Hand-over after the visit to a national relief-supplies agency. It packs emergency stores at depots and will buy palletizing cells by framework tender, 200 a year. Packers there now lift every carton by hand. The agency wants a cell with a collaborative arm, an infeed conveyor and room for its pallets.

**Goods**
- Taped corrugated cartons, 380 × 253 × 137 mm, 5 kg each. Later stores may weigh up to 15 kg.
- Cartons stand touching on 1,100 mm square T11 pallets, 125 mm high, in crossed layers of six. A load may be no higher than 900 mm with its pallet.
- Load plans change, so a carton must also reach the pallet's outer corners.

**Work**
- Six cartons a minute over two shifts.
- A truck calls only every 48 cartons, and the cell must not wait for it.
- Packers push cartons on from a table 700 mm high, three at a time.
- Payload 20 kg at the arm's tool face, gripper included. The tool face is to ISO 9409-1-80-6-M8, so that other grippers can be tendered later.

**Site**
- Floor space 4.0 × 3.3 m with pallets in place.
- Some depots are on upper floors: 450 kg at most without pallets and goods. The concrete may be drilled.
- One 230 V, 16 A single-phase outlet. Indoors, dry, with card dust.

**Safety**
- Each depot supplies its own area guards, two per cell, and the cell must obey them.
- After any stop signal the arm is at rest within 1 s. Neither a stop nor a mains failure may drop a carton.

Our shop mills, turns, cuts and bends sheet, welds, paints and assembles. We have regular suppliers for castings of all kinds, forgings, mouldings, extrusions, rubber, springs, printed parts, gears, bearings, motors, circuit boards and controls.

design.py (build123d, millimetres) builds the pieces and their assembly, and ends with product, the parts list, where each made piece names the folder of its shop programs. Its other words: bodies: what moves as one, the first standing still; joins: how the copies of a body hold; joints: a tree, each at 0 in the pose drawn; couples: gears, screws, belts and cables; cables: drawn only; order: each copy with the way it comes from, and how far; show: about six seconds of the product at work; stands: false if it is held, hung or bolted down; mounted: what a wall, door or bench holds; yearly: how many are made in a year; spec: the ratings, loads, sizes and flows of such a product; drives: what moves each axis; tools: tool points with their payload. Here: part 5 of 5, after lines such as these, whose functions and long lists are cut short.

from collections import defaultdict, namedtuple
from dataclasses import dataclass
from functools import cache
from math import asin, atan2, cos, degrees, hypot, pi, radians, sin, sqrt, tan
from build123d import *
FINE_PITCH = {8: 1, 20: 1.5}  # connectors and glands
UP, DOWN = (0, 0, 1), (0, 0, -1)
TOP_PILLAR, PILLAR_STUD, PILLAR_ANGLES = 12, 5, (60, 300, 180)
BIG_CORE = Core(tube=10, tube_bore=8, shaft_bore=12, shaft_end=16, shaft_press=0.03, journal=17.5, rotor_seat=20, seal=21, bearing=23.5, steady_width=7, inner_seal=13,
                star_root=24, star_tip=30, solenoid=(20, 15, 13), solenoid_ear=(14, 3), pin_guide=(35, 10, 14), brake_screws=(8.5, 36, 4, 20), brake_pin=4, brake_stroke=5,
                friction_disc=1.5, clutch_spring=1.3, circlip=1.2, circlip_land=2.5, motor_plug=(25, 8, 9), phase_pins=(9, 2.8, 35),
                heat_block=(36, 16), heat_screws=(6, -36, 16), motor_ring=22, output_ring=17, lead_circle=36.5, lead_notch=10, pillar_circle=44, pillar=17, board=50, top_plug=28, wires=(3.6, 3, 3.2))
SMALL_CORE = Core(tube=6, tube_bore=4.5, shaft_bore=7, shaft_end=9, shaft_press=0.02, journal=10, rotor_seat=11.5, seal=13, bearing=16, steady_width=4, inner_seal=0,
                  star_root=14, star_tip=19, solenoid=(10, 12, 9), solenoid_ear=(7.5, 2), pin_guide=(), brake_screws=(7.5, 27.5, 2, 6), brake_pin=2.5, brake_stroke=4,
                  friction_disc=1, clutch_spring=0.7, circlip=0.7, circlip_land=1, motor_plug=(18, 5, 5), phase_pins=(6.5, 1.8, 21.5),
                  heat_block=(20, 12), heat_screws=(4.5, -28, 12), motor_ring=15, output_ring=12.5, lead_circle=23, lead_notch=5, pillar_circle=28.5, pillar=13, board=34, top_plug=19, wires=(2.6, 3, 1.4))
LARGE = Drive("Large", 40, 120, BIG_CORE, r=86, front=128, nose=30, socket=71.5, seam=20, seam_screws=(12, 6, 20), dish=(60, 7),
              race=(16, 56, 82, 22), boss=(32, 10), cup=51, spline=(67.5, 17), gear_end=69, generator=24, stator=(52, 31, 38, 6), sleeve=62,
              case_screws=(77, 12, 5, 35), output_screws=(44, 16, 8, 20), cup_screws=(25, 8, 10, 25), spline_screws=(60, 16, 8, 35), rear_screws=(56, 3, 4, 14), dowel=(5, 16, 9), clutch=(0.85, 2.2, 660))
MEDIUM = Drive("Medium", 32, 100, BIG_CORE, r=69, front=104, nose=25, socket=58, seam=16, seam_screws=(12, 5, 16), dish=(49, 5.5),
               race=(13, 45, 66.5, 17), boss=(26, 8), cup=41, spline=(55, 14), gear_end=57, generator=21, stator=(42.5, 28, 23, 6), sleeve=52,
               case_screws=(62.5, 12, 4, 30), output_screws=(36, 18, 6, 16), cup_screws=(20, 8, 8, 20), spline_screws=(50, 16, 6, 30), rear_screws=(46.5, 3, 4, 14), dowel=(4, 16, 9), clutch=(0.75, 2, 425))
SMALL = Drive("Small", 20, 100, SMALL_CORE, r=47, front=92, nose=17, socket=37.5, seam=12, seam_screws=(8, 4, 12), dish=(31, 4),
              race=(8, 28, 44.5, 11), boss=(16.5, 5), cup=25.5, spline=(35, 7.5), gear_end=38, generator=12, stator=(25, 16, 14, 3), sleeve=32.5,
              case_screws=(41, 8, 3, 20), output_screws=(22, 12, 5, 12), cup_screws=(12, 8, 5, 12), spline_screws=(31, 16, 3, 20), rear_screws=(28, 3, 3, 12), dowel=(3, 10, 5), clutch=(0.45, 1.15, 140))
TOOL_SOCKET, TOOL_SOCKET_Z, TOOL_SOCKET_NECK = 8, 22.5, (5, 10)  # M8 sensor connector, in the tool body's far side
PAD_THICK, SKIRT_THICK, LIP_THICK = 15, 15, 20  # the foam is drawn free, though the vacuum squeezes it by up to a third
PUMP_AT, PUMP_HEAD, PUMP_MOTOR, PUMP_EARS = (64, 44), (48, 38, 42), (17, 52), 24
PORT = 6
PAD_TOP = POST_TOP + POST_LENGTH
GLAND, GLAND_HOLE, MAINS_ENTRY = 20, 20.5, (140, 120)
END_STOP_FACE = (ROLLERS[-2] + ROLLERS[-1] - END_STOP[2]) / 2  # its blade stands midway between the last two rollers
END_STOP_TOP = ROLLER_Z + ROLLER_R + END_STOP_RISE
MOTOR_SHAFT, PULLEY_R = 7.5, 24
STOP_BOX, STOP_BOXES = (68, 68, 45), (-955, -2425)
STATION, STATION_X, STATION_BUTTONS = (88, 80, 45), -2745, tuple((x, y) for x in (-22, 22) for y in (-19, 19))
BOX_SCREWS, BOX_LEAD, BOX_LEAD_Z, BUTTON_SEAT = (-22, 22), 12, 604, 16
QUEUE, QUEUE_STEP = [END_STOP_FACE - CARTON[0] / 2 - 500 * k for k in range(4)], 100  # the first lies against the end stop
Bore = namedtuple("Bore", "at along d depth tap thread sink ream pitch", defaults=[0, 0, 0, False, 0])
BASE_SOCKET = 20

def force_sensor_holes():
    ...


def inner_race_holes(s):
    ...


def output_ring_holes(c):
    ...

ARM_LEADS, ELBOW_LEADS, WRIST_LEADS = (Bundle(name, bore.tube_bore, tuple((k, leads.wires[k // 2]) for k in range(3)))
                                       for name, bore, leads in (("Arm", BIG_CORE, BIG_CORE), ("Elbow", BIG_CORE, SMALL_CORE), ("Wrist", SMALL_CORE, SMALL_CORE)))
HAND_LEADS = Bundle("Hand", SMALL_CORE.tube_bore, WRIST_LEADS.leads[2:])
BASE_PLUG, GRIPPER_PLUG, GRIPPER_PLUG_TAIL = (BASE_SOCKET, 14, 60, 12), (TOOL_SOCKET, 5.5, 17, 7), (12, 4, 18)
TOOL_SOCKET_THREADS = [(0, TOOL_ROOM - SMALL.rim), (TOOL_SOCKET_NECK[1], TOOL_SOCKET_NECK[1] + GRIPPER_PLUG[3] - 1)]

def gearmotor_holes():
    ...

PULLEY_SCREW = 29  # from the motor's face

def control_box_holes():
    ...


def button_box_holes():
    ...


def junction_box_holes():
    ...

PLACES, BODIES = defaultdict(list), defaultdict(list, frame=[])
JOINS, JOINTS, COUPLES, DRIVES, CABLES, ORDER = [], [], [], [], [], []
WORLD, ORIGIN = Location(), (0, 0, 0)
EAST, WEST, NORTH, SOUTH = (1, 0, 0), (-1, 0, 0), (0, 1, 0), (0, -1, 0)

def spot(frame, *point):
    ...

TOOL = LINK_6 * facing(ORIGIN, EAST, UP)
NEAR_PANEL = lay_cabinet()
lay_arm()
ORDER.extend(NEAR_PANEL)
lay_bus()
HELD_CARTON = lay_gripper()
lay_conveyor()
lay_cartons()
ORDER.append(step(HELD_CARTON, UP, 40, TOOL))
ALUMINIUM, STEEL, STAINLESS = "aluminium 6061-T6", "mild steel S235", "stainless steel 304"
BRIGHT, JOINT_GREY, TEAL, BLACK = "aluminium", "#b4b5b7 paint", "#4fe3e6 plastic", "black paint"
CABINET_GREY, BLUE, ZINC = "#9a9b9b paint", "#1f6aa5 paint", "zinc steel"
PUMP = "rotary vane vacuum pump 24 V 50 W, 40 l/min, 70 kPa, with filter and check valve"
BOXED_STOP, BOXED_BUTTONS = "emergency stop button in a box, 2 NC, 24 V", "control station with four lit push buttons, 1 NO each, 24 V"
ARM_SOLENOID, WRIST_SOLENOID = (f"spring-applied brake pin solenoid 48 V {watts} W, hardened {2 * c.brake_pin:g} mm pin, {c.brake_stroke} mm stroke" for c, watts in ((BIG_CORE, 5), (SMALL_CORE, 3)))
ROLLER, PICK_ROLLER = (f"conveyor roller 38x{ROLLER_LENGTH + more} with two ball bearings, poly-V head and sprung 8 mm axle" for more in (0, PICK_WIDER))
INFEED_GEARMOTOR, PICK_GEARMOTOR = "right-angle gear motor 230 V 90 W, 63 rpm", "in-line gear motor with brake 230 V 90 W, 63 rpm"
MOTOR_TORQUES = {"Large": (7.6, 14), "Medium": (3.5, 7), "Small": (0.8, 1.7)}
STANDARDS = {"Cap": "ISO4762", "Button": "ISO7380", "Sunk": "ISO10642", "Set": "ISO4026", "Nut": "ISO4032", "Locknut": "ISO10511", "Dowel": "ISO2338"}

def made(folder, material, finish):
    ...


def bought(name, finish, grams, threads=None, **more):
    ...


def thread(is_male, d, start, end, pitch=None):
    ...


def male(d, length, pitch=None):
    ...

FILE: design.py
def plug_thread(d, r, length, depth):
    return [thread(False, d, ORIGIN, (0, 0, depth), FINE_PITCH[d])]


def female(holes):
    return [thread(False, h.d, h.at, Vector(h.at) + Vector(h.along) * h.depth) for h in holes]


def pillar_threads(length):
    return male(3, PILLAR_STUD) + female([Bore((0, 0, length), DOWN, 3, PILLAR_STUD + 2)])


def motor(s):
    rated, peak = MOTOR_TORQUES[s.name]
    return f"frameless servo motor {2 * s.stator[0]:g}x{s.stator[2]}, 48 V, {rated} Nm, {peak} Nm peak"


def gear_set(s):
    return f"strain wave gear set size {s.gear}, {s.ratio}:1"


def clutch_spring(s):
    sheet, free, newtons = s.clutch
    return f"disc spring {2 * s.core.star_root}x{2 * s.core.shaft_end + 0.4}x{sheet}, {free} mm free, {newtons} N at {s.core.clutch_spring} mm"


def lead_grip(b, grams):
    sizes = " + ".join(f"{d:g}" for _, d in b.leads)
    return bought(f"slit rubber strain relief grommet for a hole of {2 * b.bore:g} mm, for leads of {sizes} mm", "black rubber", grams, material="rubber NBR")


def button_box_threads(size, buttons=((0, 0),)):
    return female(button_box_holes()) + [thread(False, 22, (*p, size[2]), (*p, size[2] - BUTTON_SEAT), 1) for p in buttons]


def roller_bearing(s):
    return f"sealed crossed roller bearing {2 * s.race[0]}x{2 * s.race[2]:g}x{s.race[3]}"


product = {
    "name": "Collaborative arm palletizing cell",
    "yearly": 200,
    "pieces": {
        "Foot": made("foot", ALUMINIUM, BRIGHT),
        "Light ring": bought("LED light ring 24 V 2 W", "#1f5fae plastic", 25),
        "Base socket": bought("hybrid panel socket M20, 48 V 30 A, 60 A peak, with 24 V and data", "nickel", 45, male(BASE_SOCKET, 20, FINE_PITCH[BASE_SOCKET])),
        "Robot cable plug": bought("hybrid cable plug M20x1.5, 48 V 30 A, 60 A peak, with 24 V and data", "nickel", 90, plug_thread(*BASE_PLUG)),
        "Base housing": made("base_housing", "aluminium A356", JOINT_GREY),
        "Shoulder housing": made("shoulder_housing", "aluminium A356", JOINT_GREY),
        "Elbow housing": made("elbow_housing", "aluminium A356", JOINT_GREY),
        "Forearm bend": made("forearm_bend", "aluminium A356", JOINT_GREY),
        "Wrist housing": made("wrist_housing", "aluminium A356", JOINT_GREY),
        "Hand housing": made("hand_housing", "aluminium A356", JOINT_GREY),
        "Base cap": made("base_cap", "ASA", "#808284 plastic"),
        "Base gasket": made("base_gasket", "rubber EPDM", "black rubber"),
        "Shoulder cap": made("shoulder_cap", "ASA", TEAL),
        "Shoulder gasket": made("shoulder_gasket", "rubber EPDM", "black rubber"),
        "Elbow cap": made("elbow_cap", "ASA", TEAL),
        "Elbow gasket": made("elbow_gasket", "rubber EPDM", "black rubber"),
        "Wrist cap": made("wrist_cap", "ASA", TEAL),
        "Wrist gasket": made("wrist_gasket", "rubber EPDM", "black rubber"),
        "Hand cap": made("hand_cap", "ASA", "#55585a plastic"),
        "Hand gasket": made("hand_gasket", "rubber EPDM", "black rubber"),
        "Sealing washer M3": bought("nylon sealing washer 3.1x6x0.5", "white plastic", 0.1),
        "Sealing washer M4": bought("nylon sealing washer 4.1x8x0.5", "white plastic", 0.1),
        "Shoulder collar": made("shoulder_collar", ALUMINIUM, BRIGHT),
        "Elbow collar": made("elbow_collar", ALUMINIUM, BRIGHT),
        "Forearm collar": made("forearm_collar", ALUMINIUM, BRIGHT),
        "Wrist collar": made("wrist_collar", ALUMINIUM, BRIGHT),
        "Large lead holder": made("large_lead_holder", "PA12", "black plastic"),
        "Medium lead holder": made("medium_lead_holder", "PA12", "black plastic"),
        "Small lead holder": made("small_lead_holder", "PA12", "black plastic"),
        "Upper arm tube": made("upper_arm_tube", ALUMINIUM, BRIGHT),
        "Forearm tube": made("forearm_tube", ALUMINIUM, BRIGHT),
        "Large gear case": made("large_gear_case", ALUMINIUM, JOINT_GREY),
        "Large front flange": made("large_front_flange", "steel C45", "steel"),
        "Large rear flange": made("large_rear_flange", ALUMINIUM, BRIGHT),
        "Large rotor shaft": made("large_rotor_shaft", "alloy steel 42CrMo4", "steel"),
        "Large clutch spring": bought(clutch_spring(LARGE), "blackened steel", 6.6),
        "Large friction shim": bought(f"diamond-coated friction shim, size {LARGE.gear}", "nickel", 2),
        "Large output flange": made("large_output_flange", "steel C45", "steel"),
        "Large output shaft": made("large_output_shaft", "steel C45", "steel"),
        "Large band": made("large_band", "rubber EPDM", "black rubber"),
        "Large slide ring": made("large_slide_ring", "acetal (POM)", "black plastic"),
        "Large stator": bought(motor(LARGE), "copper", 1150),
        "Large rotor": bought(motor(LARGE), "blackened steel", 480),
        "Large circular spline": bought(gear_set(LARGE), "steel", 880),  # teeth and the flexible bearing are not drawn
        "Large flexspline": bought(gear_set(LARGE), "steel", 330),
        "Large wave generator": bought(gear_set(LARGE), "steel", 490),
        "Large outer race": bought(roller_bearing(LARGE), "steel", 1500),  # the output bearings are made to order by a bearing maker, rollers and seals not drawn
        "Large inner race": bought(roller_bearing(LARGE), "steel", 1150, female(inner_race_holes(LARGE))),
        "Medium gear case": made("medium_gear_case", ALUMINIUM, JOINT_GREY),
        "Medium front flange": made("medium_front_flange", "steel C45", "steel"),
        "Medium rear flange": made("medium_rear_flange", ALUMINIUM, BRIGHT),
        "Medium rotor shaft": made("medium_rotor_shaft", "alloy steel 42CrMo4", "steel"),
        "Medium clutch spring": bought(clutch_spring(MEDIUM), "blackened steel", 5.8),
        "Medium friction shim": bought(f"diamond-coated friction shim, size {MEDIUM.gear}", "nickel", 1.3),
        "Medium output flange": made("medium_output_flange", "steel C45", "steel"),
        "Medium output shaft": made("medium_output_shaft", "steel C45", "steel"),
        "Medium band": made("medium_band", "rubber EPDM", "black rubber"),
        "Medium slide ring": made("medium_slide_ring", "acetal (POM)", "black plastic"),
        "Medium stator": bought(motor(MEDIUM), "copper", 560),
        "Medium rotor": bought(motor(MEDIUM), "blackened steel", 240),
        "Medium circular spline": bought(gear_set(MEDIUM), "steel", 480),
        "Medium flexspline": bought(gear_set(MEDIUM), "steel", 170),
        "Medium wave generator": bought(gear_set(MEDIUM), "steel", 240),
        "Medium outer race": bought(roller_bearing(MEDIUM), "steel", 760),
        "Medium inner race": bought(roller_bearing(MEDIUM), "steel", 560, female(inner_race_holes(MEDIUM))),
        "Small gear case": made("small_gear_case", ALUMINIUM, JOINT_GREY),
        "Small front flange": made("small_front_flange", "steel C45", "steel"),
        "Small rear flange": made("small_rear_flange", ALUMINIUM, BRIGHT),
        "Small rotor shaft": made("small_rotor_shaft", "alloy steel 42CrMo4", "steel"),
        "Small clutch spring": bought(clutch_spring(SMALL), "blackened steel", 1.2),
        "Small friction shim": bought(f"diamond-coated friction shim, size {SMALL.gear}", "nickel", 0.5),
        "Small output flange": made("small_output_flange", "steel C45", "steel"),
        "Small output shaft": made("small_output_shaft", "steel C45", "steel"),
        "Small band": made("small_band", "rubber EPDM", "black rubber"),
        "Small slide ring": made("small_slide_ring", "acetal (POM)", "black plastic"),
        "Small stator": bought(motor(SMALL), "copper", 110),
        "Small rotor": bought(motor(SMALL), "blackened steel", 45),
        "Small circular spline": bought(gear_set(SMALL), "steel", 120),
        "Small flexspline": bought(gear_set(SMALL), "steel", 60),
        "Small wave generator": bought(gear_set(SMALL), "steel", 100),
        "Small outer race": bought(roller_bearing(SMALL), "steel", 260),
        "Small inner race": bought(roller_bearing(SMALL), "steel", 170, female(inner_race_holes(SMALL))),
        "Arm star wheel": made("arm_star_wheel", "wear steel 450 HB", "steel"),
        "Arm friction disc": bought("dry sinter-faced steel friction disc 32x48x1.5, ground to 0.02, with two flats in its bore", "bronze", 12),
        "Arm circlip": bought("spring steel circlip without lugs for a shaft of 32 mm", "blackened steel", 1.5, flexible=True),
        "Arm heat block": made("arm_heat_block", ALUMINIUM, BRIGHT),
        "Arm heat pad": bought("insulating heat pad 36x16x1.25, 5 W/mK", "grey rubber", 2.2, material="silicone rubber"),
        "Arm drive board": made("arm_drive_board", "FR4", "green plastic"),
        "Arm cable retainer": made("arm_cable_retainer", "acetal (POM)", "white plastic"),
        "Arm motor bearing inner": bought("ball bearing 6807-2RS 35x47x7", "steel", 14),
        "Arm steady bearing inner": bought("ball bearing 6804-2RS 20x32x7", "steel", 9),
        "Arm motor bearing outer": bought("ball bearing 6807-2RS 35x47x7", "steel", 14),
        "Arm steady bearing outer": bought("ball bearing 6804-2RS 20x32x7", "steel", 9),
        "Arm wave spring": bought("wave spring for a 47 mm bearing, 3 mm free", "steel", 2),
        "Arm shaft seal": bought("NBR shaft seal 35x42x4", "black rubber", 3, material="rubber NBR"),
        "Arm inner seal": bought("NBR shaft seal 20x26x4", "black rubber", 2, material="rubber NBR"),
        "Pin guide": made("pin_guide", "phosphor bronze", "bronze"),
        "Arm brake solenoid": bought(ARM_SOLENOID, "zinc steel", 25),
        "Arm brake pin": bought(ARM_SOLENOID, "steel", 10),
        "Arm lead guide": made("arm_lead_guide", "PA12", "black plastic"),
        "Arm lead grip": lead_grip(ARM_LEADS, 1.6),
        "Elbow lead grip": lead_grip(ELBOW_LEADS, 1.7),
        "Arm motor encoder ring": bought("incremental magnetic encoder ring 30x44", "blackened steel", 15),
        "Arm output encoder ring": bought("absolute magnetic encoder ring, 20 bit, 34 mm", "blackened steel", 23, female(output_ring_holes(BIG_CORE))),
        "Wrist star wheel": made("wrist_star_wheel", "wear steel 450 HB", "steel"),
        "Wrist friction disc": bought("dry sinter-faced steel friction disc 18x28x1, ground to 0.02, with two flats in its bore", "bronze", 3),
        "Wrist circlip": bought("spring steel circlip without lugs for a shaft of 18 mm", "blackened steel", 0.8, flexible=True),
        "Wrist heat block": made("wrist_heat_block", ALUMINIUM, BRIGHT),
        "Wrist heat pad": bought("insulating heat pad 20x12x1.25, 5 W/mK", "grey rubber", 1.1, material="silicone rubber"),
        "Wrist drive board": made("wrist_drive_board", "FR4", "green plastic"),
        "Wrist cable retainer": made("wrist_cable_retainer", "acetal (POM)", "white plastic"),
        "Wrist motor bearing inner": bought("ball bearing 6804-2RS 20x32x7", "steel", 9),
        "Wrist steady bearing inner": bought("ball bearing 6701-2RS 12x18x4", "steel", 1.5),
        "Wrist motor bearing outer": bought("ball bearing 6804-2RS 20x32x7", "steel", 9),
        "Wrist steady bearing outer": bought("ball bearing 6701-2RS 12x18x4", "steel", 1.5),
        "Wrist wave spring": bought("wave spring for a 32 mm bearing, 3 mm free", "steel", 1),
        "Wrist shaft seal": bought("NBR shaft seal 20x26x4", "black rubber", 2, material="rubber NBR"),
        "Wrist brake solenoid": bought(WRIST_SOLENOID, "zinc steel", 9),
        "Wrist brake pin": bought(WRIST_SOLENOID, "steel", 2),
        "Wrist lead guide": made("wrist_lead_guide", "PA12", "black plastic"),
        "Wrist lead grip": lead_grip(WRIST_LEADS, 0.5),
        "Hand lead grip": lead_grip(HAND_LEADS, 0.6),
        "Wrist motor encoder ring": bought("incremental magnetic encoder ring 16x30", "blackened steel", 9),
        "Wrist output encoder ring": bought("absolute magnetic encoder ring, 20 bit, 25 mm", "blackened steel", 14, female(output_ring_holes(SMALL_CORE))),
        "Motor read head": bought("incremental encoder read head 3.3 V", "black plastic", 1),
        "Output read head": bought("absolute encoder read head 3.3 V, with a turn counter that keeps its count without power", "black plastic", 1),
        "Bus plug": bought("keyed plug and socket, 6 poles 4 A", "white plastic", 1),
        "Power plug": bought("shrouded plug and socket, 1 pole 30 A, 60 A peak", "yellow plastic", 1.5),
        "Arm motor plug": bought("keyed plug and socket, 3 poles 45 A, 90 A peak", "yellow plastic", 6),
        "Wrist motor plug": bought("keyed plug and socket, 3 poles 15 A", "yellow plastic", 2),
        "Brake plug": bought("keyed plug and socket, 2 poles 2 A", "white plastic", 1),
        "Tool plug": bought("keyed plug and socket, 5 poles 4 A", "white plastic", 1),
        "Tool bus plug": bought("keyed side-entry plug and socket, 6 poles 4 A", "white plastic", 1),
        "Gauge plug": bought("keyed plug and socket, 4 poles 2 A", "white plastic", 1),
        "Pillar 12 mm": bought("hexagon spacer M3x12, male and female", "brass", 3, pillar_threads(12)),
        "Pillar 13 mm": bought("hexagon spacer M3x13, male and female", "brass", 3, pillar_threads(13)),
        "Pillar 17 mm": bought("hexagon spacer M3x17, male and female", "brass", 3, pillar_threads(17)),
        "Tool flange": made("tool_flange", ALUMINIUM, BRIGHT),
        "Tool board": made("tool_board", "FR4", "green plastic"),
        "Tool body": made("tool_body", ALUMINIUM, BRIGHT),
        "Force sensor": bought("six-axis force and torque sensor 66x13, 500 N and 50 Nm, 24 V 1 W, RS-485", "aluminium", 120, female(force_sensor_holes())),
        "Tool socket": bought("M8 tool socket, 24 V 3 A", "nickel", 12, [thread(True, TOOL_SOCKET, (0, 0, a), (0, 0, b), FINE_PITCH[TOOL_SOCKET]) for a, b in TOOL_SOCKET_THREADS]),
        "Gripper plug": bought("angled M8 cable plug, 24 V 3 A", "black plastic", 6, plug_thread(*GRIPPER_PLUG)),
        "Gripper adapter": made("gripper_adapter", ALUMINIUM, BRIGHT),
        "Stem": made("stem", ALUMINIUM, BRIGHT),
        "Pad post": made("pad_post", ALUMINIUM, BLACK),
        "Suction plate": made("suction_plate", ALUMINIUM, BLACK),
        "Suction skirt": made("suction_skirt", "ABS", "#474747 plastic"),
        "Suction lip": made("suction_lip", "foam", "#e4e7ea plastic"),
        "Vacuum pump head": bought(PUMP, "black plastic", 160),
        "Vacuum pump motor": bought(PUMP, "#6e0d10 paint", 200),
        "Release valve": bought("release valve 24 V 2 W with vacuum switch", "#b9c0cb plastic", 80),
        "Corner post": made("corner_post", STEEL, CABINET_GREY),
        "Top rail": made("top_rail", STEEL, CABINET_GREY),
        "Bottom rail": made("bottom_rail", STEEL, CABINET_GREY),
        "Top end rail": made("top_end_rail", STEEL, CABINET_GREY),
        "Bottom end rail": made("bottom_end_rail", STEEL, CABINET_GREY),
        "Bearer": made("bearer", STEEL, CABINET_GREY),
        "Post sole": made("post_sole", STEEL, CABINET_GREY),
        "Deck": made("deck", STEEL, CABINET_GREY),
        "Arm plate": made("arm_plate", STEEL, CABINET_GREY),
        "Side panel": made("side_panel", STEEL, CABINET_GREY),
        "Front panel": made("front_panel", STEEL, CABINET_GREY),
        "Rear panel": made("rear_panel", STEEL, CABINET_GREY),
        "Tray": made("tray", STEEL, CABINET_GREY),
        "Gear panel": made("gear_panel", "galvanised steel DX51D", ZINC),
        "Levelling foot": bought("levelling foot M16x130 with anchor lug", "blackened steel", 420, [thread(True, 16, (0, 0, 16), (0, 0, 130))]),
        "Controller": bought("robot controller 230 V in, 48 V 25 A out, 50 A peak, with electronic fuse, braking resistor and safety I/O", "#b8bbbd paint", 12000),  # a closed box on four lugs, its door and plugs not drawn
        "DIN rail": bought("DIN rail TH35x7.5, 380 long", ZINC, 125),
        "Circuit breaker": bought("two-pole circuit breaker 230 V 16 A, with 30 mA earth leakage trip", "white plastic", 230),
        "Conveyor contactor": bought("contactor 230 V 9 A, coil 24 V", "dark grey plastic", 350),
        "Safety relay": bought("configurable safety relay 24 V, six two-channel inputs, with monitored reset and delayed contacts", "yellow plastic", 190),
        "Supply terminals": bought("terminal blocks L, N and earth, 230 V 24 A", "grey plastic", 90),
        "Cable terminals": bought("three terminal blocks for one cable, L, N and earth, 230 V 24 A", "grey plastic", 45),
        "Control supply": bought("power supply 230 V in, 24 V 6 A out, with buffer battery", "#b8bbbd paint", 1100),
        "Fuse terminals": bought("fuse terminals 24 V, 4 A and 2 A, with a 0 V terminal", "grey plastic", 50),
        "Stop button": bought("emergency stop button, 2 NC, 24 V", "red plastic", 30, [thread(True, 22, ORIGIN, (0, 0, -14), 1)]),
        "Stop button block": bought("emergency stop button, 2 NC, 24 V", "black plastic", 50, [thread(False, 22, ORIGIN, (0, 0, -15), 1)]),
        "Isolator": bought("lockable isolator switch 230 V 20 A", "yellow plastic", 30, [thread(True, 22, ORIGIN, (0, 0, -14), 1)]),
        "Isolator block": bought("lockable isolator switch 230 V 20 A", "black plastic", 50, [thread(False, 22, ORIGIN, (0, 0, -15), 1)]),
        "Push button": bought(BOXED_BUTTONS, "blue plastic", 15, male(22, 14, 1)),
        "Button station": bought(BOXED_BUTTONS, "grey plastic", 300, button_box_threads(STATION, STATION_BUTTONS)),
        "Pendant socket": bought("panel socket M20 for the teach pendant, 24 V 2 A, data, stop and enabling circuits, with bridging cap", "nickel", 40, male(GLAND, GLAND, FINE_PITCH[GLAND])),
        "Guard socket": bought("panel socket M20 for a guard's two safety channels, 24 V 1 A", "nickel", 40, male(GLAND, GLAND, FINE_PITCH[GLAND])),
        "Conveyor stop box": bought(BOXED_STOP, "yellow plastic", 150, button_box_threads(STOP_BOX)),
        "Conveyor stop button": bought(BOXED_STOP, "red plastic", 30, male(22, 14, 1)),
        "Near infeed frame": made("near_infeed_frame", "structural steel S355", BLUE),
        "Far infeed frame": made("far_infeed_frame", "structural steel S355", BLUE),
        "Near pick frame": made("near_pick_frame", "structural steel S355", BLUE),
        "Far pick frame": made("far_pick_frame", "structural steel S355", BLUE),
        "End plate": made("end_plate", STEEL, BLUE),
        "Axle guard": made("axle_guard", STEEL, "#123f63 paint"),
        "Step plate": made("step_plate", STEEL, BLUE),
        "Coupler": made("coupler", STEEL, ZINC),
        "Belt guard": made("belt_guard", "galvanised steel DX51D", ZINC),
        "Pick belt guard": made("pick_belt_guard", "galvanised steel DX51D", ZINC),
        "Belt tray": made("belt_tray", "galvanised steel DX51D", ZINC),
        "Pick belt tray": made("pick_belt_tray", "galvanised steel DX51D", ZINC),

        "Tray spacer": bought("steel spacer 6.6x18x13", ZINC, 22),
        "Guard spacer": bought("steel spacer 6.6x18x14", ZINC, 24),
        "Infeed motor plate": made("infeed_motor_plate", STEEL, ZINC),
        "Infeed belt hood": made("infeed_belt_hood", "PA12", "black plastic"),
        "Pick motor plate": made("pick_motor_plate", STEEL, ZINC),
        "Pick belt hood": made("pick_belt_hood", "PA12", "black plastic"),
        "Cross tie": made("cross_tie", ALUMINIUM, "aluminium"),
        "Box tie": made("box_tie", ALUMINIUM, "aluminium"),
        "Pick tie": made("pick_tie", ALUMINIUM, "aluminium"),
        "End stop": made("end_stop", STEEL, ZINC),
        "Infeed brace": made("infeed_brace", ALUMINIUM, "aluminium"),
        "Pick brace": made("pick_brace", ALUMINIUM, "aluminium"),
        "Leg": made("leg", STEEL, ZINC),
        "Leg sole": made("leg_sole", STEEL, ZINC),
        "Stand head": made("stand_head", STEEL, ZINC),
        "Motor spacer": made("motor_spacer", STEEL, ZINC),
        "Guide rail": made("guide_rail", STAINLESS, "stainless steel"),
        "Guide arm": made("guide_arm", STAINLESS, "stainless steel"),
        "Short post": made("short_post", STAINLESS, "stainless steel"),
        "Tall post": made("tall_post", STAINLESS, "stainless steel"),
        "Cross clamp": bought("cross clamp for two 12 mm rods", "black plastic", 45),
        "Photo sensor": bought("photoelectric sensor M12, 24 V 30 mA", "black plastic", 25),
        "Roller": bought(ROLLER, "#e8eaec paint", 420),
        "Roller axle": bought(ROLLER, ZINC, 160),  # its spring takes up the frame's tolerance and lets one roller out alone; drawn solid
        "Pick roller": bought(PICK_ROLLER, "#e8eaec paint", 450),
        "Pick roller axle": bought(PICK_ROLLER, ZINC, 170),
        "Roller belt": bought("elastic poly-V belt 2PJ 195", "black rubber", 3),
        "Infeed gearmotor": bought(INFEED_GEARMOTOR, "#bfc1c2 paint", 4200, female(gearmotor_holes())),
        "Infeed gearmotor shaft": bought(INFEED_GEARMOTOR, "steel", 90),
        "Infeed motor belt": bought("poly-V belt 2PJ 385", "black rubber", 6),
        "Pick gearmotor": bought(PICK_GEARMOTOR, "#3a3a3a paint", 7500, female(gearmotor_holes())),
        "Pick gearmotor shaft": bought(PICK_GEARMOTOR, "steel", 90),
        "Pick motor belt": bought("poly-V belt 2PJ 456", "black rubber", 6),
        "Motor pulley": bought("poly-V pulley 48 mm, bore 15", "blackened steel", 240, [thread(False, 6, (0, 16, PULLEY_SCREW), (0, MOTOR_SHAFT, PULLEY_SCREW))]),
        "Conveyor control box": bought("two-zone conveyor speed controller 230 V 400 W with 24 V handshake I/O, in a steel enclosure", "#a9aaab paint", 7000, female(control_box_holes())),
        "Junction box": bought("junction box with terminals 230 V", "#bfc1c2 paint", 300, female(junction_box_holes())),
        "Cable gland": bought("cable gland M20x1.5 for 6 to 12 mm", "grey plastic", 10, male(GLAND, 10, FINE_PITCH[GLAND])),
        "Gland nut": bought("lock nut M20x1.5", "grey plastic", 2, [thread(False, GLAND, ORIGIN, (0, 0, 6), FINE_PITCH[GLAND])]),
        "Earth lug": bought("toothed ring terminal M4 for a 2.5 mm2 earth lead", "nickel", 1, material="copper"),
        "Cable duct": bought("steel cable trunking 60x24 with lid, 1735 long", ZINC, 2200),
        "Lead grommet": bought("rubber grommet 4x8", "black rubber", 1, material="rubber"),
        "Pallet": bought("plastic pallet JIS T11", "#2b2b2b plastic", 18000, prop=True),
        "Carton": bought("packed carton 380x253x137", "#d49f6c paint", 5000, prop=True),
        **{f"Spring pin {size}": bought(f"slotted pin ISO 8752 {size}", "stainless steel", grams) for size, grams in (("4x12", 0.7), ("5x16", 1.5), ("6x20", 2.7), ("8x10", 2.3))},
        # Screws in the arm are class 12.9; all screws in tapped holes get thread locker.
        **{name: {"bought": f"{STANDARDS[name.split()[0]]} {name.split()[-1]}", "finish": ZINC} for name in PLACES if " screw M" in name or name.startswith(("Nut", "Locknut", "Dowel"))},
    },
    "bodies": dict(BODIES),
    "joins": JOINS,
    "joints": JOINTS,
    "couples": COUPLES,
    "drives": DRIVES,
    "tools": [{"on": "Tool flange-1", "at": spot(TOOL, 0, 0, 0), "payload_kg": 20}],
    # 230 V, 16 A: supply cord, inlet terminals, isolator, breaker, then the supply terminals to the controller, the control supply,
    #   and through the contactor and the outlet terminals to the conveyor's control box.
    # Earth: from the cord's terminal to the supply terminals, and from there a green lead each to frame, tray, the four panels and
    #   the third core of the conveyor's cable; from the control box, one to each conveyor section.
    #   The deck and the conveyor's near frames are bonded through their masked screw seats.
    # 48 V, 25 A, 50 A peak, behind the controller's electronic fuse and with its braking resistor: robot cable, base socket, then
    #   a red and a black core from board to board, 4 mm2 up to J3 and 2.5 mm2 on to J6, whose spare pair of plugs is blanked.
    #   Each stator: three orange leads to its board's bridge. At 0.16, 0.15 and 0.11 N m/A and 80% gear efficiency, peak torque takes
    #   52 A at J1 and J2, 36 A at J3 and 12 A in the wrists; at full speed each motor's own voltage is 40 V.
    # 24 V, 6 A, from the control supply, which no stop cuts and a battery bridges in a mains failure. Behind its 4 A fuse: the light ring,
    #   and by the white bus cable each board's logic with its two read heads, the force sensor, and from the tool socket two leads
    #   down the stem to the vacuum pump and to the release valve with its vacuum switch. So a stopped arm keeps its carton.
    #   Behind its 2 A fuse: the safety relay, the contactor's coil and the two guard sockets.
    # Safe line, 48 V, limited to 1 A in the controller: through delayed contacts of its own in the safety relay, and by the white cable
    #   to each board's gate enable and brake solenoid (a red and a black lead). That cable's twisted pair is the RS-485 bus.
    # 230 V, 1 A each: the two gearmotors, from the conveyor's control box.
    #   The last sensor trips just short of the end stop; the pick rollers run on until the carton lies square against it, and are braked.
    #   The box's blue cable tells the controller that a carton is at the pick point, and brings back the release for the next.
    #   It also passes on the start and pallet buttons, which a second blue cable brings from the station.
    # Stop: yellow leads bring two channels each to the safety relay: from the rear stop button, from the conveyor's two in series, from
    #   the pendant's stop button and its enabling switch, and from each guard socket (protective stop). The relay drops the contactor
    #   and has the controller brake the arm with its motors, which takes 0.8 s at worst. After 1 s it cuts the safe line and the 48 V:
    #   the bridges die and the pins fall in, whatever the motors feed back. It closes again only by the station's reset button,
    #   and runs the cell only while both guards are clear. The pendant's data lead goes to the controller.
    "cables": CABLES,
    "order": ORDER,
    "show": [
        {"move": {"J1": -2.3, "J2": 5.5, "J3": 33.5, "J4": -35.5, "J5": 13, "J6": 54.2}, "seconds": 1.2},
        {"move": {"J1": -2.3, "J2": 14.8, "J3": 41.1, "J4": -52.4, "J5": 13, "J6": 54.2}, "seconds": 0.8},
        {"move": {"J1": -2.3, "J2": 2.4, "J3": 26.8, "J4": -25.7, "J5": 13, "J6": 54.2}, "seconds": 0.7},
        {"move": {"J1": -80.6, "J2": -11.3, "J3": 45.2, "J4": -30.3, "J5": 13, "J6": -24.1, "infeed drive": 193, **{f"carton {k + 1}": QUEUE_STEP for k in range(1, len(QUEUE))}}, "seconds": 1.5},
        {"move": {"J1": -80.6, "J2": -3.6, "J3": 56, "J4": -48.9, "J5": 13, "J6": -24.1}, "seconds": 0.6},  # dip
        {"move": {"J1": 0, "J2": 0, "J3": 0, "J4": 0, "J5": 0, "J6": 0}, "seconds": 1.5},
    ],
    # The stretched arm would tip the cabinet, so each foot takes an M12 floor anchor through its lug; the anchors are left out
    "stands": False,
    "mounted": [f"Levelling foot-{k + 1}" for k in range(len(PLACES["Levelling foot"]))],
    "spec": {"grams": 380000, "volts": 230, "watts": 3000, "mates": [["Tool flange-1", "PCD 80"], ["Foot-1", "PCD 210"]],
             "loads": [{"on": "Suction plate-1", "newtons": 300}, {"on": "Tall post-1", "newtons": 150, "way": list(NORTH)},
                       {"on": "End stop-1", "newtons": 550, "way": list(EAST), "at": [END_STOP_FACE, 0, END_STOP_TOP]}],
             "flows": [{"of": "air", "bar": -0.7, "in": spot(TOOL, *PUMP_AT, PAD_TOP + PAD_THICK - 1), "out": spot(TOOL, *PUMP_AT, PAD_TOP - 5), "bore": PORT - 0.5}]},
}
